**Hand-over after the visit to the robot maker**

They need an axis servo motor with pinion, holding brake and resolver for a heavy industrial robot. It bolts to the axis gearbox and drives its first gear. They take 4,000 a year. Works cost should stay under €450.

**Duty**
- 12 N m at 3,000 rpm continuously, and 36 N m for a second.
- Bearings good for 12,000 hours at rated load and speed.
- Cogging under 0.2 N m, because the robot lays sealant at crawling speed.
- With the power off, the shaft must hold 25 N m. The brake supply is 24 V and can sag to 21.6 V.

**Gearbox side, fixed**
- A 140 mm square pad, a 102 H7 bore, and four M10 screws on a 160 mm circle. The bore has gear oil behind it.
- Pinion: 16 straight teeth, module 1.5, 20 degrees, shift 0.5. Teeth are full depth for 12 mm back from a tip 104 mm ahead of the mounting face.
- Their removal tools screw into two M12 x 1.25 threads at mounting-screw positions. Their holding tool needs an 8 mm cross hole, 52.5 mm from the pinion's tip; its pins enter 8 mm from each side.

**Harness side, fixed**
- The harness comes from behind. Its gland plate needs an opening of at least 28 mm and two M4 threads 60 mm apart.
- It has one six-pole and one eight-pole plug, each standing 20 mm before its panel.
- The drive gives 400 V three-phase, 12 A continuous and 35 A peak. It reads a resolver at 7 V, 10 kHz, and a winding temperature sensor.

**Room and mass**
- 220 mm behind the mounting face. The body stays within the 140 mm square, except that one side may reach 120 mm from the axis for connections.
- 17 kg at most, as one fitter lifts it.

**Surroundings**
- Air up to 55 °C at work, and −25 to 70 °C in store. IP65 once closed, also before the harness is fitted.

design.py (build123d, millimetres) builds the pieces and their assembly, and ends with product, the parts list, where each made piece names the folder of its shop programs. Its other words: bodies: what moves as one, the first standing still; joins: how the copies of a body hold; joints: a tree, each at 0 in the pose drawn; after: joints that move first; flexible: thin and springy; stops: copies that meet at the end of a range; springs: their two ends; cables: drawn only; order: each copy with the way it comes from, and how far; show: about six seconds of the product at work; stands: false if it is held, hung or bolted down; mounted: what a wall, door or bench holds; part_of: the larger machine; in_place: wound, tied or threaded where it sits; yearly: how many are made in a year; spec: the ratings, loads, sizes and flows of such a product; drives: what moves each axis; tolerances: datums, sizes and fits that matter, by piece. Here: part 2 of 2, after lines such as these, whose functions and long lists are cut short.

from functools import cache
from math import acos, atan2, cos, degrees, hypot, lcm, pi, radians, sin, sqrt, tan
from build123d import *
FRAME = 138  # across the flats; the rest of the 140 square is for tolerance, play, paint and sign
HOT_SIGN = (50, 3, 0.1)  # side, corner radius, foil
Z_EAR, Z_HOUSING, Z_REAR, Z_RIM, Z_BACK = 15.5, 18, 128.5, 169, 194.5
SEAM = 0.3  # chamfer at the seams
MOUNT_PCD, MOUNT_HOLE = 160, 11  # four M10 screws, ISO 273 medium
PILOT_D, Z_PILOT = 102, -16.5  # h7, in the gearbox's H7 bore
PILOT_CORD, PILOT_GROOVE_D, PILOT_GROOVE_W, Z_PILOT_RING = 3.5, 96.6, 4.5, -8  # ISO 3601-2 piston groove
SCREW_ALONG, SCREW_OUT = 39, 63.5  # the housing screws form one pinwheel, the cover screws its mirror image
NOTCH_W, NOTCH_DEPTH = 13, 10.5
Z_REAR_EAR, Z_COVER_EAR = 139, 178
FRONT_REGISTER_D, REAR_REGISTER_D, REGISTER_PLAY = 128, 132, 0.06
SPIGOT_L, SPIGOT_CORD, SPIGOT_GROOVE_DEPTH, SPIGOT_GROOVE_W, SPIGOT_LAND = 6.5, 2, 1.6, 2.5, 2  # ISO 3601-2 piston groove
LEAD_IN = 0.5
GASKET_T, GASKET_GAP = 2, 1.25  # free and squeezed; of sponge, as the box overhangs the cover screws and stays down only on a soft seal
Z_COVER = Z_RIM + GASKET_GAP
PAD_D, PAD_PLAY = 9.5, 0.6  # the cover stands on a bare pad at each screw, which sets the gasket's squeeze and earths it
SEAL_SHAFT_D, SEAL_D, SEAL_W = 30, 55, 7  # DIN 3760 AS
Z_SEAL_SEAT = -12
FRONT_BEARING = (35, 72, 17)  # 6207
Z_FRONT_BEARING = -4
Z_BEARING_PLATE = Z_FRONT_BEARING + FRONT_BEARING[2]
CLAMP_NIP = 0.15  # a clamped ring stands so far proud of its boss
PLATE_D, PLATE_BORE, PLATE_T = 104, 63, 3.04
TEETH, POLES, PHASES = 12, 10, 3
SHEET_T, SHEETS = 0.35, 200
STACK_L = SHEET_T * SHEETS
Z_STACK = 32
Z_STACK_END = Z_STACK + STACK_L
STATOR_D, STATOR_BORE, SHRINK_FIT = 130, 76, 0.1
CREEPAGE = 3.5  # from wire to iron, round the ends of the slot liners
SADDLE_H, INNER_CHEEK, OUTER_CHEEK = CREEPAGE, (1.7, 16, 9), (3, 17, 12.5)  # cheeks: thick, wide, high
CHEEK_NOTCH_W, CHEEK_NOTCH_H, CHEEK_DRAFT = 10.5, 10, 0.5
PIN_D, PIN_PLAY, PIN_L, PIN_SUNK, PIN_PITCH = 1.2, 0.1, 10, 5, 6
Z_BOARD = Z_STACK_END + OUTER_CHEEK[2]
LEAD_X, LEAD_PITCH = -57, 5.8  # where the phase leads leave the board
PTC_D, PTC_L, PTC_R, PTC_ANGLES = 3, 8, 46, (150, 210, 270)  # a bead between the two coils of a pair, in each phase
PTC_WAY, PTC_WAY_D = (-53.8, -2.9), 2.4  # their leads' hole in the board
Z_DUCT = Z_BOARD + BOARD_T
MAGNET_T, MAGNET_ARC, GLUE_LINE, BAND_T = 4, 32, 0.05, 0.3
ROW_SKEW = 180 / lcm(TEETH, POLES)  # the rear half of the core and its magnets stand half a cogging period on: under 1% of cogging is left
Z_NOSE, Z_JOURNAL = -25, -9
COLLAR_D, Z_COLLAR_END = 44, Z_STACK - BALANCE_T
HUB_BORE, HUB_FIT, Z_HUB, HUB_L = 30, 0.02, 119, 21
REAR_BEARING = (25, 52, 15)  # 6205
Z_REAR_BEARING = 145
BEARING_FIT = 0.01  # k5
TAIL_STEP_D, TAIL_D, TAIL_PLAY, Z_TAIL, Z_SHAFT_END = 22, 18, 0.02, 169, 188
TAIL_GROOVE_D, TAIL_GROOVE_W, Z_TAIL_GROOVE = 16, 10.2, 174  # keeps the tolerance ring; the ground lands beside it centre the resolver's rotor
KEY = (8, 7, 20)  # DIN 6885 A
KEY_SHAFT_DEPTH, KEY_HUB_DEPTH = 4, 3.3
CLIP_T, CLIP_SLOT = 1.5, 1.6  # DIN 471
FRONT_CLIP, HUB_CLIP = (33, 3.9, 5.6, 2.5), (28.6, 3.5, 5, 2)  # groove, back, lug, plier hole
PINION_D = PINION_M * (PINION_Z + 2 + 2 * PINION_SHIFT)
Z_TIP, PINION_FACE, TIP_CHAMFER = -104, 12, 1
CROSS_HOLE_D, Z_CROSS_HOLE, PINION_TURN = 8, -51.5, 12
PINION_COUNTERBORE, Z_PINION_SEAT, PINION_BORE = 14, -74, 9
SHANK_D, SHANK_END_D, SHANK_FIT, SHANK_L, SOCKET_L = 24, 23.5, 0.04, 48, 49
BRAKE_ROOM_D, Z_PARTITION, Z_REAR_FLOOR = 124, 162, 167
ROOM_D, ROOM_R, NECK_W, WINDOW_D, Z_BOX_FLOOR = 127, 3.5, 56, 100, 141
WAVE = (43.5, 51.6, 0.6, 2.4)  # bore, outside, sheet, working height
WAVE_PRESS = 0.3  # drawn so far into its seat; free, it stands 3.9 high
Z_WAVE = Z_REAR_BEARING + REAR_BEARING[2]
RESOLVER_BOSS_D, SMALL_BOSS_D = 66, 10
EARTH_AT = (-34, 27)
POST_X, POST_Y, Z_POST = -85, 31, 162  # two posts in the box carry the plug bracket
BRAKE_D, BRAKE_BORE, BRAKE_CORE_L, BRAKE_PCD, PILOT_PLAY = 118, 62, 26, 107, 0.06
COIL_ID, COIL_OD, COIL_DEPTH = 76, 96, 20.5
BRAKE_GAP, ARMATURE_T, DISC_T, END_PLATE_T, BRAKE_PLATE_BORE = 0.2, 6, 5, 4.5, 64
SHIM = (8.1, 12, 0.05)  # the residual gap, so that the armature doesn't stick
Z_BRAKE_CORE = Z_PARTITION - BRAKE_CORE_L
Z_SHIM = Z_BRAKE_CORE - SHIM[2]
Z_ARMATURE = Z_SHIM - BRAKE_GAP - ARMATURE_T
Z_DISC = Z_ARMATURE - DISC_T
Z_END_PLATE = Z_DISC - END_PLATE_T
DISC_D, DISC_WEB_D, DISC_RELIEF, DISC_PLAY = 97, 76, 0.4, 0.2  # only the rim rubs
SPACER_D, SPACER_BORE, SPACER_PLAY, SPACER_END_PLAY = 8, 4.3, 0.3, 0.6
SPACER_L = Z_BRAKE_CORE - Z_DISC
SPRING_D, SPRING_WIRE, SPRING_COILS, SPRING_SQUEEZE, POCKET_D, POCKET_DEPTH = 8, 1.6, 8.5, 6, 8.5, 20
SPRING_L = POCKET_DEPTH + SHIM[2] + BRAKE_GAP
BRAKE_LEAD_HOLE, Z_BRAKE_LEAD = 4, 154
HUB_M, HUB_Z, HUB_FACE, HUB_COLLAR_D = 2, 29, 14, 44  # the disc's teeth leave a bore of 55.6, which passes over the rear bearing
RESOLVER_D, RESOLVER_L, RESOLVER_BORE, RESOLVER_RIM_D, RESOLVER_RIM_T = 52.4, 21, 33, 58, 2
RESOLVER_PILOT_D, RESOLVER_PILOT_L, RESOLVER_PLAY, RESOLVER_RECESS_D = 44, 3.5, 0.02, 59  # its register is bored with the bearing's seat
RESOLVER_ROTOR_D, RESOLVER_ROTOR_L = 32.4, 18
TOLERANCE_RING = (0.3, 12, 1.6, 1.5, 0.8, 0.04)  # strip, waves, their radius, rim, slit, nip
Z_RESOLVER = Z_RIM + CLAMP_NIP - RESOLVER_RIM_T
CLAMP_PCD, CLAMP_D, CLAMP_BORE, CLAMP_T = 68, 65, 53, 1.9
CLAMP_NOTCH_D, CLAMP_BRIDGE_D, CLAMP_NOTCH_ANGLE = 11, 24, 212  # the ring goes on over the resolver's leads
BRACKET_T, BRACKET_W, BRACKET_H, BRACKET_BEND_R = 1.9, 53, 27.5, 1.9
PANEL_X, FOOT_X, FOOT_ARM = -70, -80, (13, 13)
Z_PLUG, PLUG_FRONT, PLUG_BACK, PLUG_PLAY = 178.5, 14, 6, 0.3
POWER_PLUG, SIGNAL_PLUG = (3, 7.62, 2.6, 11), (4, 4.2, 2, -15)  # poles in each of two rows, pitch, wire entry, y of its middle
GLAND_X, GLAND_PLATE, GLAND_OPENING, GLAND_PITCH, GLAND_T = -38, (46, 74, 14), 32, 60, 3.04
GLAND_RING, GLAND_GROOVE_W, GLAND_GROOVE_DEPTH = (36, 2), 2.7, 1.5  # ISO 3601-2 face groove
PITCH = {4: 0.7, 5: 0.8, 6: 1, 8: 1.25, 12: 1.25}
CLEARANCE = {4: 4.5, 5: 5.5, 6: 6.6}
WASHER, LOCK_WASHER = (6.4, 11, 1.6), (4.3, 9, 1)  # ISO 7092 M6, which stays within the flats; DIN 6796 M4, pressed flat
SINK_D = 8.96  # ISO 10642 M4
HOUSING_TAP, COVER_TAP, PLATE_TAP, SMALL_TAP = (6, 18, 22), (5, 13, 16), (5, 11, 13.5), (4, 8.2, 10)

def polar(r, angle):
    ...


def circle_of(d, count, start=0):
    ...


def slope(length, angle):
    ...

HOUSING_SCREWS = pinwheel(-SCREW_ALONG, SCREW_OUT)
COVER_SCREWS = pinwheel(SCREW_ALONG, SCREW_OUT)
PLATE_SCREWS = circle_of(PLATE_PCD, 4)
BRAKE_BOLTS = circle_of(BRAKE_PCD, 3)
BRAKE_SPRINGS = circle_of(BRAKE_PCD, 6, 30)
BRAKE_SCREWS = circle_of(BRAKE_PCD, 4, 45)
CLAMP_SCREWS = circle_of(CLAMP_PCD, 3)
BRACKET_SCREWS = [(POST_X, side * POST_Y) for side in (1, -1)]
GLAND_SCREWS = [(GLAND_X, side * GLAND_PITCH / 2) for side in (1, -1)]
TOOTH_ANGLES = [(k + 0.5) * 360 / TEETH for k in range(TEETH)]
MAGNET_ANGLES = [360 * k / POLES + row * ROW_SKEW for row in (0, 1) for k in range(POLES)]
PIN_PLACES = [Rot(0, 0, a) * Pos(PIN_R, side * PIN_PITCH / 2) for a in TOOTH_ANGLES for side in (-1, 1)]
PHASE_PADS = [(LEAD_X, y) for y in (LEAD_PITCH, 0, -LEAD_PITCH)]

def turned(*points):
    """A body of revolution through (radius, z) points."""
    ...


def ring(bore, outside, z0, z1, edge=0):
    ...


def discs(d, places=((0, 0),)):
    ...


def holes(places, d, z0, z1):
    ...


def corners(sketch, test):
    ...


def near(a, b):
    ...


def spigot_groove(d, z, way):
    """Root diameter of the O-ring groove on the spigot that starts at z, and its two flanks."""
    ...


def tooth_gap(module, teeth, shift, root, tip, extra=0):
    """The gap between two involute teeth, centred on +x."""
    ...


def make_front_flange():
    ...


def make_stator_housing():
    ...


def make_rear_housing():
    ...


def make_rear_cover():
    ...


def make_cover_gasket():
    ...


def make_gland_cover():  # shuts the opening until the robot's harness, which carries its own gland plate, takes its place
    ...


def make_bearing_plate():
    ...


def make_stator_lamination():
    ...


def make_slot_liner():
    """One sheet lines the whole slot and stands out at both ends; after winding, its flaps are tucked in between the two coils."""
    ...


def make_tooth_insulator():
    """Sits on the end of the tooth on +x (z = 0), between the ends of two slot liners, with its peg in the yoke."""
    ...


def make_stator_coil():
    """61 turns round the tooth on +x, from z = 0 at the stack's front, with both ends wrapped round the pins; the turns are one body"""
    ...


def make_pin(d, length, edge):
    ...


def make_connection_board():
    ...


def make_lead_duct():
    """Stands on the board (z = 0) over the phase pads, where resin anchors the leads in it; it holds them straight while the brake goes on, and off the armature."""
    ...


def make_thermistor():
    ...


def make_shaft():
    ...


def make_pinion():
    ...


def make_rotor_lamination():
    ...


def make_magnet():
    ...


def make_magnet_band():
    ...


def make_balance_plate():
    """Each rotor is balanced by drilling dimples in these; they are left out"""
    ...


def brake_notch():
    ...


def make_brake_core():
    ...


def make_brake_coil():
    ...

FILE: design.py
def make_brake_armature():
    with BuildPart() as armature:
        with BuildSketch() as flat:
            Circle(BRAKE_D / 2)
            with PolarLocations(BRAKE_PCD / 2 + SPACER_D / 2 - SPACER_END_PLAY, len(BRAKE_BOLTS)):  # slides on the spacers, which take its torque
                SlotCenterToCenter(SPACER_D, SPACER_D + SPACER_PLAY, mode=Mode.SUBTRACT)
            add(brake_notch(), mode=Mode.SUBTRACT)
            fillet(corners(flat, lambda x, y: near(x * x + y * y, BRAKE_D**2 / 4) and abs(y) > 1), 1)
            Circle(BRAKE_PLATE_BORE / 2, mode=Mode.SUBTRACT)
        extrude(amount=ARMATURE_T)
    return armature.part


def make_brake_end_plate():
    with BuildPart() as plate:
        with BuildSketch() as flat:
            Circle(BRAKE_D / 2)
            add(brake_notch(), mode=Mode.SUBTRACT)
            fillet(corners(flat, lambda x, y: near(x * x + y * y, BRAKE_D**2 / 4) and abs(y) > 1), 1)
            Circle(BRAKE_PLATE_BORE / 2, mode=Mode.SUBTRACT)
        extrude(amount=END_PLATE_T)
        with Locations(*[Location((x, y, 0), (180, 0, 0)) for x, y in BRAKE_BOLTS]):
            CounterSinkHole(CLEARANCE[4] / 2, SINK_D / 2, counter_sink_angle=90)
    return plate.part


def friction_disc(facing=0):
    """With facing, as it leaves the mould."""
    tip, root = HUB_M * (HUB_Z / 2 + 1.2), HUB_M * (HUB_Z / 2 - 0.6)
    with BuildSketch() as spline:
        Circle(tip)
        with PolarLocations(0, HUB_Z):
            add(tooth_gap(HUB_M, HUB_Z, 0, root, tip + 0.1, DISC_PLAY), mode=Mode.SUBTRACT)
    with BuildPart() as disc:
        with BuildSketch(Plane.XY.offset(DISC_RELIEF)):
            Circle(DISC_D / 2)
            add(spline.sketch, mode=Mode.SUBTRACT)
        extrude(amount=DISC_T - 2 * DISC_RELIEF)
        add(ring(DISC_WEB_D, DISC_D, -facing, DISC_T + facing))
    return disc.part


def make_friction_disc():
    return friction_disc()


def make_brake_hub():
    tip, bore, collar = HUB_M * (HUB_Z / 2 + 1), HUB_BORE / 2, HUB_COLLAR_D / 2
    with BuildPart() as hub:
        add(turned((bore + LEAD_IN, 0), (tip - LEAD_IN, 0), (tip, LEAD_IN), (tip, HUB_FACE - 2), (tip - 2, HUB_FACE), (collar, HUB_FACE),
                   (collar, HUB_L - LEAD_IN), (collar - LEAD_IN, HUB_L), (bore + LEAD_IN, HUB_L), (bore, HUB_L - LEAD_IN), (bore, LEAD_IN)))
        with BuildSketch():
            with PolarLocations(0, HUB_Z):
                add(tooth_gap(HUB_M, HUB_Z, 0, tip - 2.25 * HUB_M, tip + 0.1))
            Rectangle(bore + KEY_HUB_DEPTH, KEY[0], align=(Align.MIN, Align.CENTER))
        extrude(amount=HUB_L, mode=Mode.SUBTRACT)
    return hub.part


def make_brake_spacer():
    return ring(SPACER_BORE, SPACER_D, 0, SPACER_L)


def make_brake_spring():
    return ring(SPRING_D - 2 * SPRING_WIRE, SPRING_D, 0, SPRING_L)


# ---------------------------------------------------------------- resolver and plugs
def make_resolver_stator():
    with BuildPart() as stator:
        add(ring(RESOLVER_BORE, RESOLVER_D, 0, RESOLVER_L, SEAM))
        add(ring(RESOLVER_D - 2, RESOLVER_RIM_D, 0, RESOLVER_RIM_T, SEAM))
        add(ring(RESOLVER_BORE + 4, RESOLVER_PILOT_D - RESOLVER_PLAY, -RESOLVER_PILOT_L, RESOLVER_RIM_T, LEAD_IN))
    return stator.part


def make_resolver_rotor():
    return ring(TAIL_D, RESOLVER_ROTOR_D, 0, RESOLVER_ROTOR_L, SEAM)


def make_tolerance_ring():
    """A split band with waves between two plain rims; their crests are pressed flat, and it is drawn a little into shaft and rotor."""
    strip, waves, wave_r, rim, slit, nip = TOLERANCE_RING
    crests, width = circle_of(TAIL_D + strip - 2 * wave_r, waves, 180 / waves), TAIL_GROOVE_W - 0.2
    with BuildPart() as band:
        with BuildSketch(Plane.XY.offset(rim)):
            add(discs(2 * wave_r, crests))
            Circle((TAIL_D + nip) / 2, mode=Mode.INTERSECT)
            Circle(TAIL_GROOVE_D / 2, mode=Mode.SUBTRACT)
        extrude(amount=width - 2 * rim)
        add(ring(TAIL_GROOVE_D - nip, TAIL_GROOVE_D - nip + 2 * strip, 0, width))
        add(holes(crests, 2 * (wave_r - strip), rim + strip, width - rim - strip), mode=Mode.SUBTRACT)
        Box(TAIL_D, slit, 2 * width, align=(Align.MIN, Align.CENTER, Align.CENTER), mode=Mode.SUBTRACT)
    return band.part


def make_resolver_clamp():
    leads = [polar(CLAMP_BORE / 2, CLAMP_NOTCH_ANGLE)]
    with BuildPart() as clamp:
        with BuildSketch() as flat:
            Circle(CLAMP_D / 2)
            add(discs(SMALL_BOSS_D, CLAMP_SCREWS))
            add(discs(CLAMP_BRIDGE_D, leads))
            fillet(flat.vertices(), 2)
            Circle(CLAMP_BORE / 2, mode=Mode.SUBTRACT)
            add(discs(CLAMP_NOTCH_D, leads), mode=Mode.SUBTRACT)
            add(discs(CLEARANCE[4], CLAMP_SCREWS), mode=Mode.SUBTRACT)
        extrude(amount=CLAMP_T)
    return clamp.part


def plug_size(plug):
    poles, pitch = plug[:2]
    return poles * pitch + 2, 2 * pitch + 2


def plug_poles(plug):
    poles, pitch = plug[:2]
    return [(((poles - 1) / 2 - k) * pitch, row * pitch / 2) for row in (-1, 1) for k in range(poles)]


def bracket_foot():
    """Up to the bend; its two arms leave room between them for the leads."""
    bend, arm = PANEL_X - BRACKET_BEND_R, (POST_X - SMALL_BOSS_D / 2, POST_Y + SMALL_BOSS_D / 2)
    with BuildSketch() as foot:
        with Locations((bend, 0)):
            Rectangle(bend - FOOT_X, BRACKET_W, align=(Align.MAX, Align.CENTER))
        with Locations(*[(arm[0], side * (arm[1] - FOOT_ARM[1] / 2)) for side in (1, -1)]):
            Rectangle(*FOOT_ARM, align=(Align.MIN, Align.CENTER))
        fillet(corners(foot, lambda x, y: near(x, arm[0])), SMALL_BOSS_D / 2)
        fillet(corners(foot, lambda x, y: FOOT_X - 1 < x < bend - 1), BRACKET_T)
        add(discs(CLEARANCE[4], BRACKET_SCREWS), mode=Mode.SUBTRACT)
    return foot.sketch


def bracket_panel():
    """From the bend up, with the plugs' windows; heights count from the foot's underside."""
    low = BRACKET_BEND_R + BRACKET_T
    with BuildSketch() as panel:
        with Locations((0, low)):
            Rectangle(BRACKET_W, BRACKET_H - low, align=(Align.CENTER, Align.MIN))
        fillet(corners(panel, lambda x, y: near(y, BRACKET_H)), BRACKET_T)
        for plug in (POWER_PLUG, SIGNAL_PLUG):
            with Locations((plug[3], Z_PLUG - Z_POST)):
                Rectangle(*[size + PLUG_PLAY for size in plug_size(plug)], mode=Mode.SUBTRACT)
    return panel.sketch


def make_plug_bracket():
    with BuildPart() as bracket:
        extrude(bracket_foot(), amount=BRACKET_T, dir=(0, 0, 1))
        with BuildSketch(Plane.XZ):
            with Locations((PANEL_X - BRACKET_BEND_R, BRACKET_BEND_R + BRACKET_T)):
                Circle(BRACKET_BEND_R + BRACKET_T)
                Circle(BRACKET_BEND_R, mode=Mode.SUBTRACT)
                Rectangle(BRACKET_H, BRACKET_H, align=(Align.MIN, Align.MAX), mode=Mode.INTERSECT)
        extrude(amount=BRACKET_W / 2, both=True)
        extrude(Plane.YZ.offset(PANEL_X) * bracket_panel(), amount=BRACKET_T, dir=(1, 0, 0))
    return bracket.part


def make_plug(plug):
    """A keyed panel plug: its rim lies on the bracket at z = 0, two barbed arms catch under it, the wires enter from -z."""
    long, wide = plug_size(plug)
    with BuildPart() as housing:
        with BuildSketch(Plane.XY.offset(-PLUG_FRONT - BRACKET_T)):
            Rectangle(long, wide)
        extrude(amount=PLUG_FRONT + BRACKET_T + PLUG_BACK)
        with BuildSketch():
            Rectangle(long + 2, wide + 2)
        extrude(amount=1.2)
        with BuildSketch(Plane.XZ):
            for side in (1, -1):
                Polygon(*[(side * (long / 2 + x), z - BRACKET_T) for x, z in [(-0.5, 0), (0.65, 0), (0, -4), (-0.5, -4)][::side]], align=None)
        extrude(amount=2, both=True)
        with BuildSketch(Plane.XY.offset(PLUG_BACK)):  # the mouth, with its key
            Rectangle(long - 2, wide - 2)
            with Locations((plug[1] / 2, wide / 2 - 1)):
                Rectangle(1, 1.6, mode=Mode.SUBTRACT)
        extrude(amount=-PLUG_BACK - 2, mode=Mode.SUBTRACT)
        add(holes(plug_poles(plug), plug[2] / 2, -2, PLUG_BACK - 2))
        add(holes(plug_poles(plug), plug[2], -PLUG_FRONT - BRACKET_T, -PLUG_FRONT), mode=Mode.SUBTRACT)
    return housing.part


def make_power_plug():
    return make_plug(POWER_PLUG)


def make_signal_plug():
    return make_plug(SIGNAL_PLUG)


TERMINAL_T, TERMINAL_BARREL, TERMINAL_REACH = 0.8, 4, 12  # DIN 46234, M4


def make_earth_terminal():
    with BuildPart() as terminal:
        with BuildSketch():
            Circle(4.25)
            Rectangle(7.6, 3.4, align=(Align.MIN, Align.CENTER))
            Circle(2.15, mode=Mode.SUBTRACT)
        extrude(amount=TERMINAL_T)
        with BuildSketch(Plane.YZ.offset(7)):
            with Locations((0, TERMINAL_BARREL / 2)):
                Circle(TERMINAL_BARREL / 2)
                Circle(TERMINAL_BARREL / 2 - TERMINAL_T, mode=Mode.SUBTRACT)
        extrude(amount=TERMINAL_REACH - 7)
    return terminal.part


# ---------------------------------------------------------------- standard parts
def ball_track(bore, outside, width, play=0):
    return Pos(0, 0, width / 2) * Solid.make_torus((bore + outside) / 4, 0.15 * (outside - bore) + play)


def make_inner_ring(bore, outside, width):
    with BuildPart() as inner:
        add(ring(bore, bore + 0.32 * (outside - bore), 0, width, LEAD_IN))
        add(ball_track(bore, outside, width, 0.02), mode=Mode.SUBTRACT)
    return inner.part


def make_outer_ring(bore, outside, width):
    """With both seals, and the balls as one track"""
    with BuildPart() as outer:
        add(ring(outside - 0.28 * (outside - bore), outside, 0, width, LEAD_IN))
        add(ring(bore + 0.32 * (outside - bore) + 0.2, outside - 2, LEAD_IN, width - LEAD_IN))
        add(ball_track(bore, outside, width))
    return outer.part


def make_shaft_seal():
    """The open side with the spring faces the gear oil, at -z."""
    r, out = SEAL_SHAFT_D / 2, SEAL_D / 2
    case = [(out - 0.6, 0), (out, 0.7), (out, SEAL_W - 0.7), (out - 0.6, SEAL_W), (out - 2.5, SEAL_W), (out - 3, 2.5)]
    lips = [(r + 2.4, 2.5), (r + 2.4, SEAL_W - 0.4), (r + 1.6, SEAL_W - 0.4), (r, 5), (r + 1.4, 1.6), (r, 0.7), (r, 0.3), (r + 1.6, 0)]
    with BuildPart() as seal:
        add(turned(*[(x, -z) for x, z in case + lips]))
        with Locations((0, 0, -4.8)):
            Torus(r + 2.6, 0.7)
    return seal.part


def make_o_ring(bore, cord):
    with BuildPart() as seal:
        Torus((bore + cord) / 2, cord / 2)
    return seal.part


def make_wave_washer():
    bore, outside, sheet, high = WAVE
    wave = (high + WAVE_PRESS - sheet) / 2
    rims = [Edge.make_spline([(*polar(d / 2, a), wave + wave * cos(radians(3 * a))) for a in range(0, 360, 10)], periodic=True) for d in (bore, outside)]
    with BuildPart() as washer:
        extrude(Face.make_surface_from_curves(*rims), amount=sheet, dir=(0, 0, 1))
    return washer.part


def make_circlip(groove, back, lug, hole):
    inner = groove / 2
    with BuildPart() as clip:
        with BuildSketch():
            with Locations((0, 0.2 * back)):
                Circle(inner + 0.8 * back)
            Rectangle(6 * hole, inner + lug, align=(Align.CENTER, Align.MAX))
            Circle(inner + lug, mode=Mode.INTERSECT)
            Circle(inner, mode=Mode.SUBTRACT)
            Rectangle(2 * hole, inner + 2 * lug, align=(Align.CENTER, Align.MAX), mode=Mode.SUBTRACT)
            add(discs(hole, [(side * 2 * hole, -sqrt((inner + lug - hole) ** 2 - 4 * hole**2)) for side in (1, -1)]), mode=Mode.SUBTRACT)
        extrude(amount=CLIP_T)
    return clip.part


def make_washer(bore, outside, thickness):
    return ring(bore, outside, 0, thickness)


def make_hot_sign():
    """A warning triangle; its print is left out."""
    side, corner, foil = HOT_SIGN
    with BuildPart() as sign:
        with BuildSketch() as flat:
            Polygon(*circle_of(2 * side / sqrt(3), 3, 90), align=None)
            fillet(flat.vertices(), corner)
        extrude(amount=foil)
    return sign.part


def make_key():
    with BuildPart() as key:
        with BuildSketch():
            SlotOverall(KEY[2], KEY[0])
        extrude(amount=KEY[1])
        chamfer(key.edges().filter_by(Plane.XY), 0.3)
    return key.part


def make_screw(d, length, head, key, socket_depth):
    """head: (radius, z) from the shank up to the top face."""
    with BuildPart() as screw:
        add(turned((0, -length), (0.4 * d, -length), (d / 2, 0.1 * d - length), *head, (0, head[-1][1])))
        with BuildSketch(Plane.XY.offset(head[-1][1])):
            RegularPolygon(key / 2, 6, major_radius=False)
        extrude(amount=-socket_depth, mode=Mode.SUBTRACT)
    return screw.part


def make_cap_screw(d, length):  # ISO 4762
    r, key = {5: (4.25, 4), 6: (5, 5), 8: (6.5, 6)}[d]
    return make_screw(d, length, [(d / 2, 0), (r, 0), (r, 0.9 * d), (0.9 * r, d)], key, 0.55 * d)


def make_button_screw(d, length):  # ISO 7380
    r, high = 0.95 * d, 0.55 * d
    head = [(d / 2, 0), (r, 0), (r, 0.15 * high), (0.88 * r, 0.45 * high), (0.68 * r, 0.77 * high), (0.42 * r, high)]
    return make_screw(d, length, head, {4: 2.5, 5: 3}[d], 0.4 * d)


def make_sunk_screw(length):  # ISO 10642 M4
    return make_screw(4, length, [(2, 2 - SINK_D / 2), (SINK_D / 2, 0)], 2.5, 1.6)


# ---------------------------------------------------------------- places
MOTOR = Location(Plane((0, 0, FRAME / 2), x_dir=(0, 1, 0), z_dir=(1, 0, 0)))


def at(z, place=(0, 0), turn=0, flip=False):
    return MOTOR * Pos(*place, z) * Rot(0, 0, turn) * Rot(180 * flip, 0, 0)


def world(x, y, z):
    return [round(z, 3), round(x, 3), round(y + FRAME / 2, 3)]


def ring_z(d, z, way):
    return sum(spigot_groove(d, z, way)[1:]) / 2


def plug_place(plug):
    return Location(Plane((PANEL_X + BRACKET_T, plug[3], Z_PLUG), x_dir=(0, 1, 0), z_dir=(1, 0, 0)))


Z_PTC = Z_STACK_END + SADDLE_H + 1.25  # in the vee between two end turns

if __name__ == "__main__":
    stator_sheet, rotor_sheet = make_stator_lamination(), make_rotor_lamination()
    insulator, coil, pin, magnet = make_tooth_insulator(), make_stator_coil(), make_pin(PIN_D, PIN_L, 0.2), make_magnet()
    balance_plate, spacer, spring = make_balance_plate(), make_brake_spacer(), make_brake_spring()
    washer, shim, liner, thermistor = make_washer(*WASHER), make_washer(*SHIM), make_slot_liner(), make_thermistor()
    hot_sign = make_hot_sign()
    m6x25, m5x12, low_m5x12, m5x20 = make_cap_screw(6, 25), make_cap_screw(5, 12), make_button_screw(5, 12), make_button_screw(5, 20)
    m4x8, m4x10, m4x25 = make_button_screw(4, 8), make_button_screw(4, 10), make_sunk_screw(25)
    assembly = Compound(children=[
        at(0) * make_front_flange(),  # Front flange-1
        at(0) * make_stator_housing(),  # Stator housing-1
        at(0) * make_rear_housing(),  # Rear housing-1
        at(0) * make_rear_cover(),  # Rear cover-1
        at((Z_RIM + Z_COVER - GASKET_T) / 2) * make_cover_gasket(),  # Cover gasket-1
        at(Z_BACK - GLAND_GROOVE_DEPTH / 2, (GLAND_X, 0)) * make_o_ring(*GLAND_RING),  # Gland O-ring-1
        at(Z_BACK) * make_gland_cover(),  # Gland cover-1
        *[at((Z_HOUSING + Z_REAR) / 2, (side * FRAME / 2, 0)) * Rot(0, 90 * side, 0) * hot_sign for side in (1, -1)],  # Hot-surface sign
        at(Z_PILOT_RING) * make_o_ring(PILOT_GROOVE_D, PILOT_CORD),  # Pilot O-ring-1
        at(ring_z(FRONT_REGISTER_D, Z_HOUSING, 1)) * make_o_ring(FRONT_REGISTER_D - 2 * SPIGOT_GROOVE_DEPTH, SPIGOT_CORD),  # Front O-ring-1
        at(ring_z(REAR_REGISTER_D, Z_REAR, -1)) * make_o_ring(REAR_REGISTER_D - 2 * SPIGOT_GROOVE_DEPTH, SPIGOT_CORD),  # Rear O-ring-1
        at(Z_SEAL_SEAT) * make_shaft_seal(),  # Shaft seal-1
        at(Z_FRONT_BEARING) * make_outer_ring(*FRONT_BEARING),  # Front bearing outer ring-1
        at(Z_FRONT_BEARING) * make_inner_ring(*FRONT_BEARING),  # Front bearing inner ring-1
        at(Z_BEARING_PLATE) * make_bearing_plate(),  # Bearing plate-1
        at(Z_REAR_BEARING) * make_outer_ring(*REAR_BEARING),  # Rear bearing outer ring-1
        at(Z_REAR_BEARING) * make_inner_ring(*REAR_BEARING),  # Rear bearing inner ring-1
        at(Z_WAVE) * make_wave_washer(),  # Wave washer-1
        *[at(Z_STACK + k * SHEET_T) * stator_sheet for k in range(SHEETS)],  # Stator lamination
        *[at(Z_STACK - CREEPAGE, turn=360 * k / TEETH) * liner for k in range(TEETH)],  # Slot liner
        *[at(z, turn=a, flip=z == Z_STACK) * insulator for z in (Z_STACK, Z_STACK_END) for a in TOOTH_ANGLES],  # Tooth insulator
        *[at(Z_STACK, turn=a) * coil for a in TOOTH_ANGLES],  # Stator coil
        *[at(Z_STACK_END + CHEEK_NOTCH_H - PIN_SUNK) * place * pin for place in PIN_PLACES],  # Coil pin
        *[at(Z_PTC, polar(PTC_R, a), a) * thermistor for a in PTC_ANGLES],  # Thermistor
        at(Z_BOARD) * make_connection_board(),  # Connection board-1
        at(Z_DUCT) * make_lead_duct(),  # Lead duct-1
        at(0) * make_shaft(),  # Shaft-1
        at(0, turn=PINION_TURN) * make_pinion(),  # Pinion-1
        at(Z_PINION_SEAT, flip=True) * make_cap_screw(8, 110),  # Pinion screw, thread lock-1
        *[at(z) * balance_plate for z in (Z_COLLAR_END, Z_STACK_END)],  # Balance plate
        *[at(Z_STACK + k * SHEET_T, turn=2 * k // SHEETS * ROW_SKEW) * rotor_sheet for k in range(SHEETS)],  # Rotor lamination
        *[at(Z_STACK + k // POLES * (STACK_L / 2 + GLUE_LINE), turn=a) * magnet for k, a in enumerate(MAGNET_ANGLES)],  # Rotor magnet
        at(Z_STACK) * make_magnet_band(),  # Magnet band-1
        at(Z_FRONT_BEARING - CLIP_T) * make_circlip(*FRONT_CLIP),  # Bearing circlip-1
        at(Z_HUB + HUB_L / 2, (HUB_BORE / 2 - KEY_SHAFT_DEPTH, 0)) * Rot(0, 90, 0) * make_key(),  # Hub key-1
        at(Z_HUB) * make_brake_hub(),  # Brake hub-1
        at(Z_HUB + HUB_L) * make_circlip(*HUB_CLIP),  # Hub circlip-1
        at(0) * make_brake_core(),  # Brake core-1
        at(0) * make_brake_coil(),  # Brake coil-1
        *[at(Z_ARMATURE + ARMATURE_T, place) * spring for place in BRAKE_SPRINGS],  # Brake spring
        *[at(Z_DISC, place) * spacer for place in BRAKE_BOLTS],  # Brake spacer
        *[at(Z_SHIM, place) * shim for place in BRAKE_BOLTS],  # Brake shim
        at(Z_ARMATURE) * make_brake_armature(),  # Brake armature-1
        at(Z_DISC) * make_friction_disc(),  # Friction disc-1
        at(Z_END_PLATE) * make_brake_end_plate(),  # Brake end plate-1
        *[at(Z_END_PLATE, place, flip=True) * m4x25 for place in BRAKE_BOLTS],  # Brake bolt, thread lock
        at(Z_TAIL_GROOVE) * make_tolerance_ring(),  # Tolerance ring-1
        at(Z_TAIL) * make_resolver_rotor(),  # Resolver rotor-1
        at(Z_RESOLVER) * make_resolver_stator(),  # Resolver stator-1
        at(Z_RIM + CLAMP_NIP) * make_resolver_clamp(),  # Resolver clamp-1
        at(Z_POST) * make_plug_bracket(),  # Plug bracket-1
        MOTOR * plug_place(POWER_PLUG) * make_power_plug(),  # Power plug-1
        MOTOR * plug_place(SIGNAL_PLUG) * make_signal_plug(),  # Signal plug-1
        at(Z_RIM, EARTH_AT, 180) * make_earth_terminal(),  # Earth terminal-1
        *[at(z, place) * washer for z in (NOTCH_DEPTH - WASHER[2], Z_REAR_EAR) for place in HOUSING_SCREWS],  # Housing washer
        *[at(z, place, flip=z < Z_HOUSING) * m6x25 for z in (NOTCH_DEPTH - WASHER[2], Z_REAR_EAR + WASHER[2]) for place in HOUSING_SCREWS],  # Housing screw, thread lock
        *[at(Z_BEARING_PLATE + PLATE_T, place) * low_m5x12 for place in PLATE_SCREWS],  # Bearing plate screw, thread lock
        *[at(Z_REAR_FLOOR, place) * m5x12 for place in BRAKE_SCREWS],  # Brake screw, thread lock
        *[at(Z_RIM + CLAMP_NIP + CLAMP_T, place) * m4x8 for place in CLAMP_SCREWS],  # Resolver screw, thread lock
        *[at(Z_POST + BRACKET_T, place) * m4x8 for place in BRACKET_SCREWS],  # Bracket screw, thread lock
        at(Z_RIM + TERMINAL_T, EARTH_AT) * make_washer(*LOCK_WASHER),  # Earth lock washer-1
        at(Z_RIM + TERMINAL_T + LOCK_WASHER[2], EARTH_AT) * m4x8,  # Earth screw-1
        *[at(Z_COVER_EAR, place) * m5x20 for place in COVER_SCREWS],  # Cover screw, thread lock
        *[at(Z_BACK + GLAND_T, place) * m4x10 for place in GLAND_SCREWS],  # Gland screw, thread lock
    ])


# ---------------------------------------------------------------- product
def copies(name, count, first=1):
    return [f"{name}-{k}" for k in range(first, first + count)]


def made(name, material, finish, **more):
    return {name: {"folder": name.lower().replace(" ", "_"), "material": material, "finish": finish, **more}}


def threads(places, tap, z, way):
    return [{"male": False, "d": tap[0], "pitch": PITCH[tap[0]], "from": [x, y, z], "to": [x, y, z + way * tap[1]]} for x, y in places]


def lead(d, finish, *points):
    """A lead laid through these corners, with bends of a little over three diameters' radius."""
    points, through = [Vector(p) for p in points], []
    ways = [(b - a).normalized() for a, b in zip(points, points[1:])]
    spots = [(points[0], ways[0])]
    for corner, before, after in zip(points[1:], ways, ways[1:]):
        leg = slope(3.2 * d, before.get_angle(after) / 2)
        spots += [(corner - before * leg, before), (corner + after * leg, after)]
    for k, (p, way) in enumerate(spots + [(points[-1], ways[-1])]):
        if k == 0 or (p - spots[k - 1][0]).length > 0.5:
            through.append(["housing", world(*p), [round(v, 4) for v in (way.Z, way.X, way.Y)]])
    return {"d": d, "finish": finish, "through": through}

def into_plug(plug, poles, z):
    """The end of a lead: along the box's floor at height z, up its far wall and into the plug from behind. This loop is the slack to lift the bracket out."""
    across, high = (sum(plug_poles(plug)[pole - 1][k] for pole in poles) / len(poles) for k in (0, 1))
    rear = PANEL_X - PLUG_FRONT
    x, y = rear - (11 if high > 0 else 7.5), plug[3] + across
    return (x, y, z), (x, y, Z_PLUG + high), (rear + (len(poles) == 1), y, Z_PLUG + high)


def phase_lead(pad, pole, z, finish):
    return lead(2.2, finish, (*pad, Z_DUCT), (*pad, z), *into_plug(POWER_PLUG, [pole], z))


def earth_lead(pole, z):
    high, down = Z_RIM + TERMINAL_BARREL / 2, (LEAD_X - 1, NECK_W / 2 - 2.7)
    return lead(2.2, "green plastic", (EARTH_AT[0] - TERMINAL_REACH, EARTH_AT[1], high), (*down, high), (*down, z), *into_plug(POWER_PLUG, [pole], z))


def brake_lead(pole, z, finish):
    return lead(1.4, finish, (-COIL_OD / 2, 0, z), (LEAD_X, 0, z), *into_plug(POWER_PLUG, [pole], z))


def resolver_lead(pole, y, finish):
    """A shielded pair, on one pole of each row; it is one lead up to the plug"""
    under, down = Z_RIM + 1.5, -ROOM_D / 2 + 1
    return lead(2, finish, (-sqrt(RESOLVER_D**2 / 4 - y**2), y, Z_RESOLVER + RESOLVER_L / 2), (-RESOLVER_PILOT_D, y, under), (down, y, under),
                (down, y, Z_BRAKE_LEAD), *into_plug(SIGNAL_PLUG, [pole, pole + SIGNAL_PLUG[0]], Z_BRAKE_LEAD))


def over_end_turns(start, stop, r):
    """From the bead at the angle start, round over the end turns to the angle stop."""
    return [(*polar(r, start), Z_PTC + PTC_D / 2), *[(*polar(r, start + (stop - start) * k / 4), Z_BOARD - 2) for k in range(5)]]


def thermistor_link(start, stop):
    r = PTC_R - PTC_L / 3
    return lead(1, "white plastic", *over_end_turns(start, stop, r), (*polar(r, stop), Z_PTC + PTC_D / 2))


def thermistor_lead(angle, pole, side):
    way, z = (PTC_WAY[0], PTC_WAY[1] + 0.55 * side), Z_POST - 3.5 + 0.55 * side
    end = into_plug(SIGNAL_PLUG, [pole], z)
    return lead(1, "white plastic", *over_end_turns(angle, 183 - 5 * side, PTC_R), (*way, Z_BOARD - 3.5), (*way, z),
                (PANEL_X + 2, way[1], z), (FOOT_X - 2, end[0][1], z), *end)


PAINT = "#dcddd6 paint"
STATOR_SHEETS, ROTOR_SHEETS = copies("Stator lamination", SHEETS), copies("Rotor lamination", SHEETS)
INSULATORS, COILS = copies("Tooth insulator", 2 * TEETH), copies("Stator coil", TEETH)
PINS, MAGNETS, LINERS = copies("Coil pin", 2 * TEETH), copies("Rotor magnet", 2 * POLES), copies("Slot liner", TEETH)
THERMISTORS = copies("Thermistor", PHASES)
FROM_FRONT, FROM_REAR = [-1, 0, 0], [1, 0, 0]
AXIS = world(0, 0, 0)
RATED_TORQUE, PEAK_TORQUE, RATED_RPM = 12, 36, 3000
VOLTS, RATED_AMPS, PEAK_AMPS = 400, 9.2, 30
FRONT_BEARING_NAME = "deep groove ball bearing 6207-2RS C3, 35 x 72 x 17, FKM seals, grease for 150 C"
REAR_BEARING_NAME = "deep groove ball bearing 6205-2RS C3, 25 x 52 x 15, FKM seals, grease for 150 C"
RESOLVER_NAME = "frameless brushless resolver size 21, 7 V 10 kHz"


def fit(d, z, size, **more):
    return {"at": [d / 2, 0, z], "size": size, **more}


def level(x, y, z, place):
    return {"at": [x, y, z], "place": place}


def put(names, way, travel):
    return {"put": [names] if isinstance(names, str) else names, "from": way, "travel": travel}


product = {
    "name": "Robot axis servo motor with pinion, brake and resolver",
    "yearly": 4000,
    "part_of": "industrial robot arm",
    "stands": False,  # four M10 screws of the robot hold it by its flange
    "mounted": ["Front flange-1"],
    "pieces": {
        # The motor is painted whole, once closed: its joint faces, mounting face and pilot stay bare, and the flange's rim is white too
        # Both A356 castings are heat treated to T6 before they are machined
        **made("Front flange", "aluminium A356", "aluminium", threads=threads(PLATE_SCREWS, PLATE_TAP, Z_BEARING_PLATE - CLAMP_NIP, -1)),
        **made("Stator housing", "aluminium 6063-T6", PAINT),
        **made("Rear housing", "aluminium A356", PAINT),
        **made("Rear cover", "aluminium A380", PAINT),
        **made("Gland cover", "aluminium 5052-H32", PAINT),
        **made("Cover gasket", "foam", "#b5b6b0 rubber"),  # closed-cell FKM sponge for 200 C; black, with paint on its edge
        **made("Bearing plate", "structural steel S355", "zinc steel"),
        **made("Stator lamination", "electrical steel M270-35A", "grey steel"),
        **made("Slot liner", "card", "#e9e2c8 paper", flexible=True),  # aramid paper, class H
        **made("Lead duct", "PBT-GF30 V0", "#e8dfc4 plastic"),
        **made("Tooth insulator", "PPS-GF40", "#e8dfc4 plastic"),  # V0 by nature; it bears the winding's heat up to the thermistors' trip
        **made("Connection board", "FR4", "green"),
        **made("Shaft", "alloy steel 42CrMo4", "bright steel"),  # from quenched and tempered bar
        **made("Pinion", "case-hardening steel 16MnCr5", "bright steel"),
        **made("Rotor lamination", "electrical steel M270-35A", "grey steel"),
        **made("Balance plate", "stainless steel 303", "stainless steel"),
        **made("Brake core", "mild steel S235", "zinc steel"),
        **made("Brake armature", "mild steel S235", "blackened steel"),
        **made("Brake end plate", "mild steel S235", "blackened steel"),
        **made("Friction disc", "bakelite", "#4a4038 plastic"),  # a fibre-filled phenolic friction compound, static friction 0.35 or more when hot
        **made("Brake hub", "steel C45", "blackened steel"),
        **made("Brake spacer", "free-cutting steel 11SMnPb30", "blackened steel"),
        **made("Brake spring", "spring steel", "blackened steel"),
        **made("Resolver clamp", "structural steel S355", "zinc steel"),
        **made("Plug bracket", "galvanised steel DX51D", "zinc steel"),
        # Only the wire is bought: the maker winds both kinds of coil
        "Stator coil": {"bought": "enamelled copper winding wire 1.06 mm class H, 61 turns, 400 V 4.6 A",
                        "material": "copper", "finish": "copper", "grams": 96},
        "Brake coil": {"bought": "enamelled copper winding wire 0.475 mm, 720 turns, taped in polyimide and potted, brake coil 24 V 30 W",
                       "material": "copper", "finish": "copper", "grams": 320},
        "Coil pin": {"bought": "tinned brass terminal pin 1.2 x 10", "material": "brass", "finish": "tin", "grams": 0.1},
        "Thermistor": {"bought": "bead of a triple PTC winding thermistor DIN 44082, 150 C", "material": "ceramic", "finish": "blue plastic", "grams": 0.15},
        "Rotor magnet": {"bought": "NdFeB arc magnet N42UH, R37 x 4 x 35, 32 deg", "material": "neodymium magnet", "finish": "nickel", "grams": 20},
        "Magnet band": {"bought": "resin-impregnated glass banding tape 0.3 mm", "material": "glass fibre tape", "finish": "#c9b97a plastic", "grams": 9},
        "Front bearing outer ring": {"bought": FRONT_BEARING_NAME, "material": "bearing steel", "finish": "bright steel", "grams": 200},
        "Front bearing inner ring": {"bought": FRONT_BEARING_NAME, "material": "bearing steel", "finish": "bright steel", "grams": 90},
        "Rear bearing outer ring": {"bought": REAR_BEARING_NAME, "material": "bearing steel", "finish": "bright steel", "grams": 90},
        "Rear bearing inner ring": {"bought": REAR_BEARING_NAME, "material": "bearing steel", "finish": "bright steel", "grams": 38},
        "Wave washer": {"bought": "wave spring washer for bearing 6205, 51.6 x 43.5 x 0.6, 3.9 high, 100 N at 2.4",
                        "material": "spring steel", "finish": "bright steel", "grams": 2.85, "flexible": True},
        "Shaft seal": {"bought": "rotary shaft seal 30 x 55 x 7, type AS, FKM", "material": "rubber FKM", "finish": "#5a4038 rubber", "grams": 24},
        "Pilot O-ring": {"bought": "O-ring 96 x 3.5, FKM", "material": "rubber FKM", "finish": "black rubber", "grams": 5.6},
        "Front O-ring": {"bought": "O-ring 124 x 2, FKM", "material": "rubber FKM", "finish": "black rubber", "grams": 2.3},
        "Rear O-ring": {"bought": "O-ring 128 x 2, FKM", "material": "rubber FKM", "finish": "black rubber", "grams": 2.4},
        "Gland O-ring": {"bought": "O-ring 36 x 2, FKM", "material": "rubber FKM", "finish": "black rubber", "grams": 0.7},
        "Bearing circlip": {"bought": "shaft circlip DIN 471 35 x 1.5, groove 33 x 1.6",
                            "material": "spring steel", "finish": "blackened spring steel", "grams": 4.1, "flexible": True},
        "Hub circlip": {"bought": "shaft circlip DIN 471 30 x 1.5, groove 28.6 x 1.6",
                        "material": "spring steel", "finish": "blackened spring steel", "grams": 3.2, "flexible": True},
        "Hub key": {"bought": "parallel key DIN6885 A 8 x 7 x 20, steel C45", "material": "steel C45", "finish": "bright steel", "grams": 8},
        "Brake shim": {"bought": "precision shim ring 8 x 12 x 0.05, non-magnetic stainless steel",
                       "material": "stainless steel 304", "finish": "stainless steel", "grams": 0.02},
        "Resolver stator": {"bought": RESOLVER_NAME, "material": "steel", "finish": "bright steel", "grams": 170},
        "Resolver rotor": {"bought": RESOLVER_NAME, "material": "steel", "finish": "copper", "grams": 70},
        "Tolerance ring": {"bought": "split tolerance ring (spring clip) 16 x 18 x 10",
                           "material": "stainless spring steel", "finish": "stainless steel", "grams": 1.3, "flexible": True},
        "Power plug": {"bought": "keyed panel connector, 6 poles, pitch 7.62, 630 V 41 A, 150 C", "material": "PA46-GF30", "finish": "white plastic", "grams": 16},
        "Signal plug": {"bought": "keyed panel connector, 8 poles, pitch 4.2, 250 V 5 A, 150 C", "material": "PA46-GF30", "finish": "black plastic", "grams": 5},
        "Earth terminal": {"bought": "crimp ring terminal DIN 46234 M4, 1.5-2.5 mm2", "material": "copper, tinned", "finish": "tin", "grams": 0.74},
        "Hot-surface sign": {"bought": "self-adhesive aluminium foil sign ISO 7010 W017, hot surface, side 50, for 150 C",
                             "material": "aluminium", "finish": "#f9a800 paint", "grams": 0.3},
        "Housing washer": {"bought": "plain washer ISO 7092 M6, 6.4 x 11 x 1.6", "material": "steel", "finish": PAINT, "grams": 0.79},
        "Housing screw, thread lock": {"bought": "ISO4762 M6x25", "material": "steel", "finish": PAINT},
        "Pinion screw, thread lock": {"bought": "ISO4762 M8x110", "finish": "blackened steel"},
        "Bearing plate screw, thread lock": {"bought": "ISO7380 M5x12"},  # low heads, 5 mm clear of the end turns
        "Brake screw, thread lock": {"bought": "ISO4762 M5x12"},
        "Brake bolt, thread lock": {"bought": "ISO10642 M4x25"},
        "Resolver screw, thread lock": {"bought": "ISO7380 M4x8"},
        "Bracket screw, thread lock": {"bought": "ISO7380 M4x8"},
        "Earth screw": {"bought": "ISO7380 M4x8"},
        "Earth lock washer": {"bought": "conical spring washer DIN 6796 M4, 4.3 x 9 x 1", "material": "spring steel", "finish": "zinc steel", "grams": 0.4},
        "Cover screw, thread lock": {"bought": "ISO7380 M5x20", "material": "steel", "finish": PAINT},
        "Gland screw, thread lock": {"bought": "ISO7380 M4x10"},
    },
    "bodies": {
        "housing": ["Front flange-1", "Stator housing-1", "Rear housing-1", "Rear cover-1"],
        # The friction disc turns with the rotor, but slides freely along the hub's teeth
        "rotor": ["Shaft-1", "Pinion-1", "Pinion screw, thread lock-1", *copies("Balance plate", 2), *ROTOR_SHEETS, *MAGNETS, "Magnet band-1",
                  "Bearing circlip-1", "Hub key-1", "Brake hub-1", "Hub circlip-1", "Friction disc-1",
                  "Front bearing inner ring-1", "Rear bearing inner ring-1", "Tolerance ring-1", "Resolver rotor-1"],
        "armature": ["Brake armature-1"],
    },
    "joins": [
        *[[a, b, "glue"] for sheets in (STATOR_SHEETS, ROTOR_SHEETS) for a, b in zip(sheets, sheets[1:])],  # bonding varnish
        *[[sheet, "Stator housing-1", how] for sheet in STATOR_SHEETS for how in ("press", "glue")],  # the bonded shrink fit
        *[[name, STATOR_SHEETS[SHEETS // 2], "glue"] for name in LINERS],  # impregnating resin
        *[[sheet, "Shaft-1", "press"] for sheet in ROTOR_SHEETS],
        *[[name, sheet, "glue"] for name, sheet in zip(copies("Balance plate", 2), (ROTOR_SHEETS[0], ROTOR_SHEETS[-1]))],  # with the magnets' epoxy
        *[[name, STATOR_SHEETS[0 if k < TEETH else -1], "glue"] for k, name in enumerate(INSULATORS)],  # impregnating resin
        *[[COILS[k % TEETH], name, "tie"] for k, name in enumerate(INSULATORS)],
        *[[name, INSULATORS[TEETH + k // 2], "glue"] for k, name in enumerate(PINS)],  # epoxy: the filled plastic won't take a press fit
        *[[name, other, "solder"] for k, name in enumerate(PINS) for other in (COILS[k // 2], "Connection board-1")],
        *[[name, COILS[angle * TEETH // 360], "glue"] for name, angle in zip(THERMISTORS, PTC_ANGLES)],
        ["Lead duct-1", "Connection board-1", "glue"],
        ["Cover gasket-1", "Rear cover-1", "glue"],  # it stays on the cover when that comes off
        *[[name, "Stator housing-1", "glue"] for name in copies("Hot-surface sign", 2)],
        *[[name, ROTOR_SHEETS[SHEETS // 4 + k // POLES * SHEETS // 2], "glue"] for k, name in enumerate(MAGNETS)],
        *[["Magnet band-1", name, "glue"] for name in MAGNETS],
        *[[name, "Shaft-1", "press"] for name in ("Pinion-1", *copies("Balance plate", 2), "Brake hub-1", "Tolerance ring-1",
                                                   "Front bearing inner ring-1", "Rear bearing inner ring-1")],
        ["Resolver rotor-1", "Tolerance ring-1", "press"],
        ["Shaft seal-1", "Front flange-1", "press"],
        ["Brake coil-1", "Brake core-1", "glue"],
        ["Power plug-1", "Plug bracket-1", "snap"],
        ["Signal plug-1", "Plug bracket-1", "snap"],
    ],
    "joints": [
        {"name": "shaft", "type": "hinge", "on": "housing", "moves": "rotor", "at": AXIS, "axis": [1, 0, 0], "after": {"brake release": BRAKE_GAP}},
        {"name": "brake release", "type": "slide", "on": "housing", "moves": "armature", "at": world(0, 0, Z_ARMATURE), "axis": [1, 0, 0], "range": [0, BRAKE_GAP]},
    ],
    "stops": [
        {"joint": "brake release", "at": 0, "between": ["Brake armature-1", "Friction disc-1"]},
        {"joint": "brake release", "at": BRAKE_GAP, "between": ["Brake armature-1", "Brake shim-1"]},
    ],
    "springs": [{"copy": name, "from": ["armature", world(*place, Z_ARMATURE + ARMATURE_T)], "to": ["housing", world(*place, Z_BRAKE_CORE + POCKET_DEPTH)]}
                for name, place in zip(copies("Brake spring", len(BRAKE_SPRINGS)), BRAKE_SPRINGS)],
    "drives": [
        {"joint": "shaft", "by": ["Stator coil-1", "Rotor magnet-1"], "rated": RATED_TORQUE, "peak": PEAK_TORQUE, "speed": 6 * RATED_RPM, "brake": True},
    ],
    # Supplies, all from the robot's cabinet through its harness; its stop circuit cuts the first two, and the brake then closes:
    #   drive, 3 x 400 V, 9.2 A rated and 30 A for a second: power plug 1, 3, 6 (41 A a pole), three ETFE leads of 1.5 mm2 in the duct, connection board,
    #     twelve coils in star; the drive's current limit and a thermistor in each phase protect board and coils, and the fuses are in the cabinet
    #   brake output, 24 V, 1.3 A: power plug 2 (plus) and 5 (minus), two leads of 0.5 mm2, brake coil
    #   earth: power plug 4, one lead of 1.5 mm2, ring terminal on the rear housing
    #   measuring board, 7 V 10 kHz, 50 mA: signal plug 1 to 3 and 5 to 7, three shielded pairs (excitation, sine, cosine), resolver
    #   thermistor input, 2.5 V, 1 mA: signal plug 4 and 8, two PTFE leads of 0.25 mm2 in the duct, three thermistors in series
    "cables": [
        phase_lead(PHASE_PADS[0], 1, Z_BOX_FLOOR + 10, "red plastic"),
        phase_lead(PHASE_PADS[1], 3, Z_BOX_FLOOR + 10, "white plastic"),
        phase_lead(PHASE_PADS[2], 6, Z_BOX_FLOOR + 6.5, "black plastic"),
        earth_lead(4, Z_BOX_FLOOR + 6.5),
        brake_lead(2, Z_BRAKE_LEAD + 0.8, "red plastic"),
        brake_lead(5, Z_BRAKE_LEAD - 0.8, "blue plastic"),
        resolver_lead(1, SIGNAL_PLUG[3] + 4, "red plastic"),
        resolver_lead(2, SIGNAL_PLUG[3] + 1, "yellow plastic"),
        resolver_lead(3, SIGNAL_PLUG[3] - 2, "blue plastic"),
        thermistor_lead(PTC_ANGLES[0], 4, 1),
        *[thermistor_link(start, stop) for start, stop in zip(PTC_ANGLES, PTC_ANGLES[1:])],
        thermistor_lead(PTC_ANGLES[-1], 8, -1),
    ],
    "order": [
        {"group": "stator", "steps": [
            {"group": "wound core", "steps": [  # both stacks are piled on a mandrel and baked
                {"put": STATOR_SHEETS[:1]}, *[put(name, FROM_REAR, 5) for name in STATOR_SHEETS[1:]],
                put(LINERS, FROM_REAR, 80), put(INSULATORS[:TEETH], FROM_FRONT, 10), put(INSULATORS[TEETH:], FROM_REAR, 10), put(PINS, FROM_REAR, 12),
                {"put": COILS, "in_place": "wound"}, put(THERMISTORS, FROM_REAR, 15), put("Connection board-1", FROM_REAR, 10), put("Lead duct-1", FROM_REAR, 10)]},
            # The wound core is impregnated under vacuum. It goes into the hot housing on a mandrel that clocks the duct, and both are cured.
            {"put": ["Stator housing-1"]}, put("@wound core", FROM_REAR, 120)]},
        {"group": "rotor", "steps": [
            {"group": "rotor core", "steps": [{"put": ROTOR_SHEETS[:1]}, *[put(name, FROM_REAR, 5) for name in ROTOR_SHEETS[1:]]]},
            # The pinion is pressed into the bare shaft, which stands on its collar: no bearing takes that force.
            {"put": ["Shaft-1"]}, put("Pinion-1", FROM_FRONT, 52), put("Pinion screw, thread lock-1", FROM_FRONT, 145),
            put("Balance plate-1", FROM_REAR, 170), put("@rotor core", FROM_REAR, 165),
            *[put(name, [0, *polar(1, a)], 10) for name, a in zip(MAGNETS, MAGNET_ANGLES)], put("Balance plate-2", FROM_REAR, 95),
            {"put": ["Magnet band-1"], "in_place": "wound"}, put("Hub key-1", [0, 1, 0], 30), put("Brake hub-1", FROM_REAR, 75), put("Hub circlip-1", FROM_REAR, 55),
            put(["Rear bearing inner ring-1", "Rear bearing outer ring-1"], FROM_REAR, 50)]},
        {"group": "brake", "steps": [
            {"put": ["Brake core-1"]}, put("Brake coil-1", FROM_FRONT, 25), put(copies("Brake spring", 6), FROM_FRONT, 25),
            put(copies("Brake spacer", 3), FROM_FRONT, 15), put(copies("Brake shim", 3), FROM_FRONT, 15), put("Brake armature-1", FROM_FRONT, 15),
            put("Friction disc-1", FROM_FRONT, 10), put("Brake end plate-1", FROM_FRONT, 10), put(copies("Brake bolt, thread lock", 3), FROM_FRONT, 30)]},
        {"group": "rear end", "steps": [
            {"put": ["Rear housing-1"]}, put("@brake", FROM_FRONT, 46), put(copies("Brake screw, thread lock", 4), FROM_REAR, 25),
            put("Wave washer-1", FROM_FRONT, 50), put("Rear O-ring-1", FROM_FRONT, 15)]},
        {"group": "plugs", "steps": [{"put": ["Plug bracket-1"]}, put(["Power plug-1", "Signal plug-1"], [0, 1, 0], 20)]},
        {"group": "cover", "steps": [{"put": ["Rear cover-1"]}, put("Cover gasket-1", FROM_FRONT, 10)]},
        {"put": ["Front flange-1"]},
        put(["Front bearing outer ring-1", "Front bearing inner ring-1"], FROM_REAR, 35),
        put("Bearing plate-1", FROM_REAR, 15), put(copies("Bearing plate screw, thread lock", 4), FROM_REAR, 25),
        put("Front O-ring-1", FROM_REAR, 10), put("@rotor", FROM_REAR, 135), put("Bearing circlip-1", FROM_FRONT, 105),
        put("@stator", FROM_REAR, 175), put(copies("Housing washer", 4), FROM_FRONT, 35), put(copies("Housing screw, thread lock", 4), FROM_FRONT, 60),
        # The brake is held open with 24 V, so that its disc floats over the bearing and onto the hub's bevelled teeth; the leads stand straight through the window.
        put("@rear end", FROM_REAR, 75), put(copies("Housing washer", 4, 5), FROM_REAR, 50), put(copies("Housing screw, thread lock", 4, 5), FROM_REAR, 75),
        # Direct current in two phases holds the rotor at its electrical zero: the resolver's rotor goes on to that, and its stator is trimmed to null and clamped.
        put("Tolerance ring-1", FROM_REAR, 22), put("Resolver rotor-1", FROM_REAR, 22), put("Resolver stator-1", FROM_REAR, 25),
        put("Resolver clamp-1", FROM_REAR, 22), put(copies("Resolver screw, thread lock", 3), FROM_REAR, 30),
        put("@plugs", FROM_REAR, 35), put(copies("Bracket screw, thread lock", 2), FROM_REAR, 30),
        put("Earth terminal-1", FROM_REAR, 22), put("Earth lock washer-1", FROM_REAR, 22), put("Earth screw-1", FROM_REAR, 30),
        put("@cover", FROM_REAR, 25), put(copies("Cover screw, thread lock", 4), FROM_REAR, 40),
        put("Gland O-ring-1", FROM_REAR, 5), put("Gland cover-1", FROM_REAR, 5), put(copies("Gland screw, thread lock", 2), FROM_REAR, 15),
        put("Hot-surface sign-1", [0, 1, 0], 30), put("Hot-surface sign-2", [0, -1, 0], 30),  # on the dry paint
        put("Shaft seal-1", FROM_FRONT, 100), put("Pilot O-ring-1", FROM_FRONT, 100),  # the seal goes on over a sleeve that covers the teeth
    ],
    "show": [
        {"move": {"brake release": BRAKE_GAP}, "seconds": 0.5},
        {"move": {"shaft": 1080}, "seconds": 2.5},
        {"move": {"shaft": 0}, "seconds": 2.5},
        {"move": {"brake release": 0}, "seconds": 0.5},
    ],
    "tolerances": {
        "Front flange": {"general": "ISO 2768-mK", "datums": [[0, FRAME / 2 - 3, 0], [PILOT_D / 2, 0, Z_PILOT_RING / 2]], "features": [
            fit(PILOT_D, Z_PILOT_RING / 2, "h7"), fit(FRONT_BEARING[1], 0, "H7", position=0.03), fit(SEAL_D, Z_SEAL_SEAT - 2, "H8"),
            fit(FRONT_REGISTER_D - REGISTER_PLAY, Z_HOUSING + SPIGOT_LAND / 2, "h7", position=0.03),
            level(FRONT_BEARING[1] / 2 - 2, 0, Z_FRONT_BEARING, 0.05), level(0, FRAME / 2 - 3, Z_HOUSING, 0.05)]},
        "Stator housing": {"general": "ISO 2768-mK", "datums": [[0, FRAME / 2 - 3, Z_HOUSING], [FRONT_REGISTER_D / 2, 0, Z_HOUSING + SPIGOT_L]], "features": [
            fit(FRONT_REGISTER_D, Z_HOUSING + SPIGOT_L, "H7"), fit(STATOR_D, Z_STACK + STACK_L / 2, "H7", position=0.05),
            fit(REAR_REGISTER_D, Z_REAR - SPIGOT_L / 2, "H7", position=0.05), level(0, FRAME / 2 - 2, Z_REAR, 0.05)]},
        "Rear housing": {"general": "ISO 2768-mK",
                         "datums": [[0, FRAME / 2 - 2, Z_REAR], [(REAR_REGISTER_D - REGISTER_PLAY) / 2, 0, Z_REAR - SPIGOT_LAND / 2]], "features": [
            fit(REAR_REGISTER_D - REGISTER_PLAY, Z_REAR - SPIGOT_LAND / 2, "h7"), fit(REAR_BEARING[1], Z_WAVE - REAR_BEARING[2] / 2, "H7", position=0.03),
            fit(RESOLVER_PILOT_D, Z_RESOLVER - 2, "H7", position=0.03), level(WAVE[1] / 2 - 2, 0, Z_WAVE + WAVE[3], 0.05),
            level(RESOLVER_D / 2, 0, Z_RESOLVER, 0.05), level(0, BRAKE_PCD / 2, Z_PARTITION, 0.1)]},
        "Rear cover": {"general": "ISO 2768-mK", "datums": [[SCREW_ALONG + PAD_D / 2 - 1, SCREW_OUT, Z_RIM]], "features": [level(0, FRAME / 2 - 2.5, Z_COVER, 0.04)]},
        "Shaft": {"general": "ISO 2768-mK", "datums": [[COLLAR_D / 2 - 2, 0, Z_BEARING_PLATE], [(FRONT_BEARING[0] + BEARING_FIT) / 2, 0, 0]], "features": [
            fit(FRONT_BEARING[0] + BEARING_FIT, 0, "js5"), fit(REAR_BEARING[0] + BEARING_FIT, Z_WAVE - REAR_BEARING[2] / 2, "js5", position=0.02),
            fit(TAIL_D - TAIL_PLAY, Z_TAIL_GROOVE - 1, "js6", position=0.02), fit(SHANK_D, Z_SEAL_SEAT, "H6", position=0.02),
            fit(SHANK_END_D, Z_NOSE + SHANK_L - 4, "H6", position=0.02),
            level(REAR_BEARING[0] / 2 + 1, 0, Z_REAR_BEARING, 0.1), level(TAIL_D / 2 + 0.8, 0, Z_TAIL, 0.05)]},
        # The teeth are honed after hardening to ISO 1328 class 6, running true to the shank within 0.02
        "Pinion": {"general": "ISO 2768-mK", "datums": [[PINION_D / 2 - 0.6, 0, Z_NOSE], [(SHANK_D + SHANK_FIT) / 2, 0, Z_SEAL_SEAT]], "features": [
            fit(SHANK_D + SHANK_FIT, Z_SEAL_SEAT, "js5"), fit(SHANK_END_D + SHANK_FIT, Z_NOSE + SHANK_L - 4, "js5", position=0.02)]},
        # These three thicknesses set the brake's stroke, within 0.05
        "Brake spacer": {"general": "ISO 2768-mK", "datums": [[SPACER_D / 2 - 1, 0, 0]], "features": [level(SPACER_D / 2 - 1, 0, SPACER_L, 0.01)]},
        "Brake armature": {"general": "ISO 2768-mK", "datums": [[0, DISC_D / 2, 0]], "features": [level(0, DISC_D / 2, ARMATURE_T, 0.01)]},
        "Friction disc": {"general": "ISO 2768-mK", "datums": [[0, DISC_D / 2 - 4, 0]], "features": [level(0, DISC_D / 2 - 4, DISC_T, 0.03)]},
    },
    "spec": {
        "grams": 15000,
        "size": [None, None, FRAME], "volts": VOLTS, "watts": 4000, "ip": 65, "rpm": RATED_RPM, "ambient": 55, "celsius": [-25, 70],
        "mates": [["Front flange-1", f"PCD {MOUNT_PCD}"]],
        "loads": [{"joint": "shaft", "newton_metres": PEAK_TORQUE},
                  {"on": "Pinion-1", "newtons": 3200, "way": [0, 0, -1], "at": world(0, PINION_D / 2, Z_TIP + PINION_FACE / 2)}],
    },
}
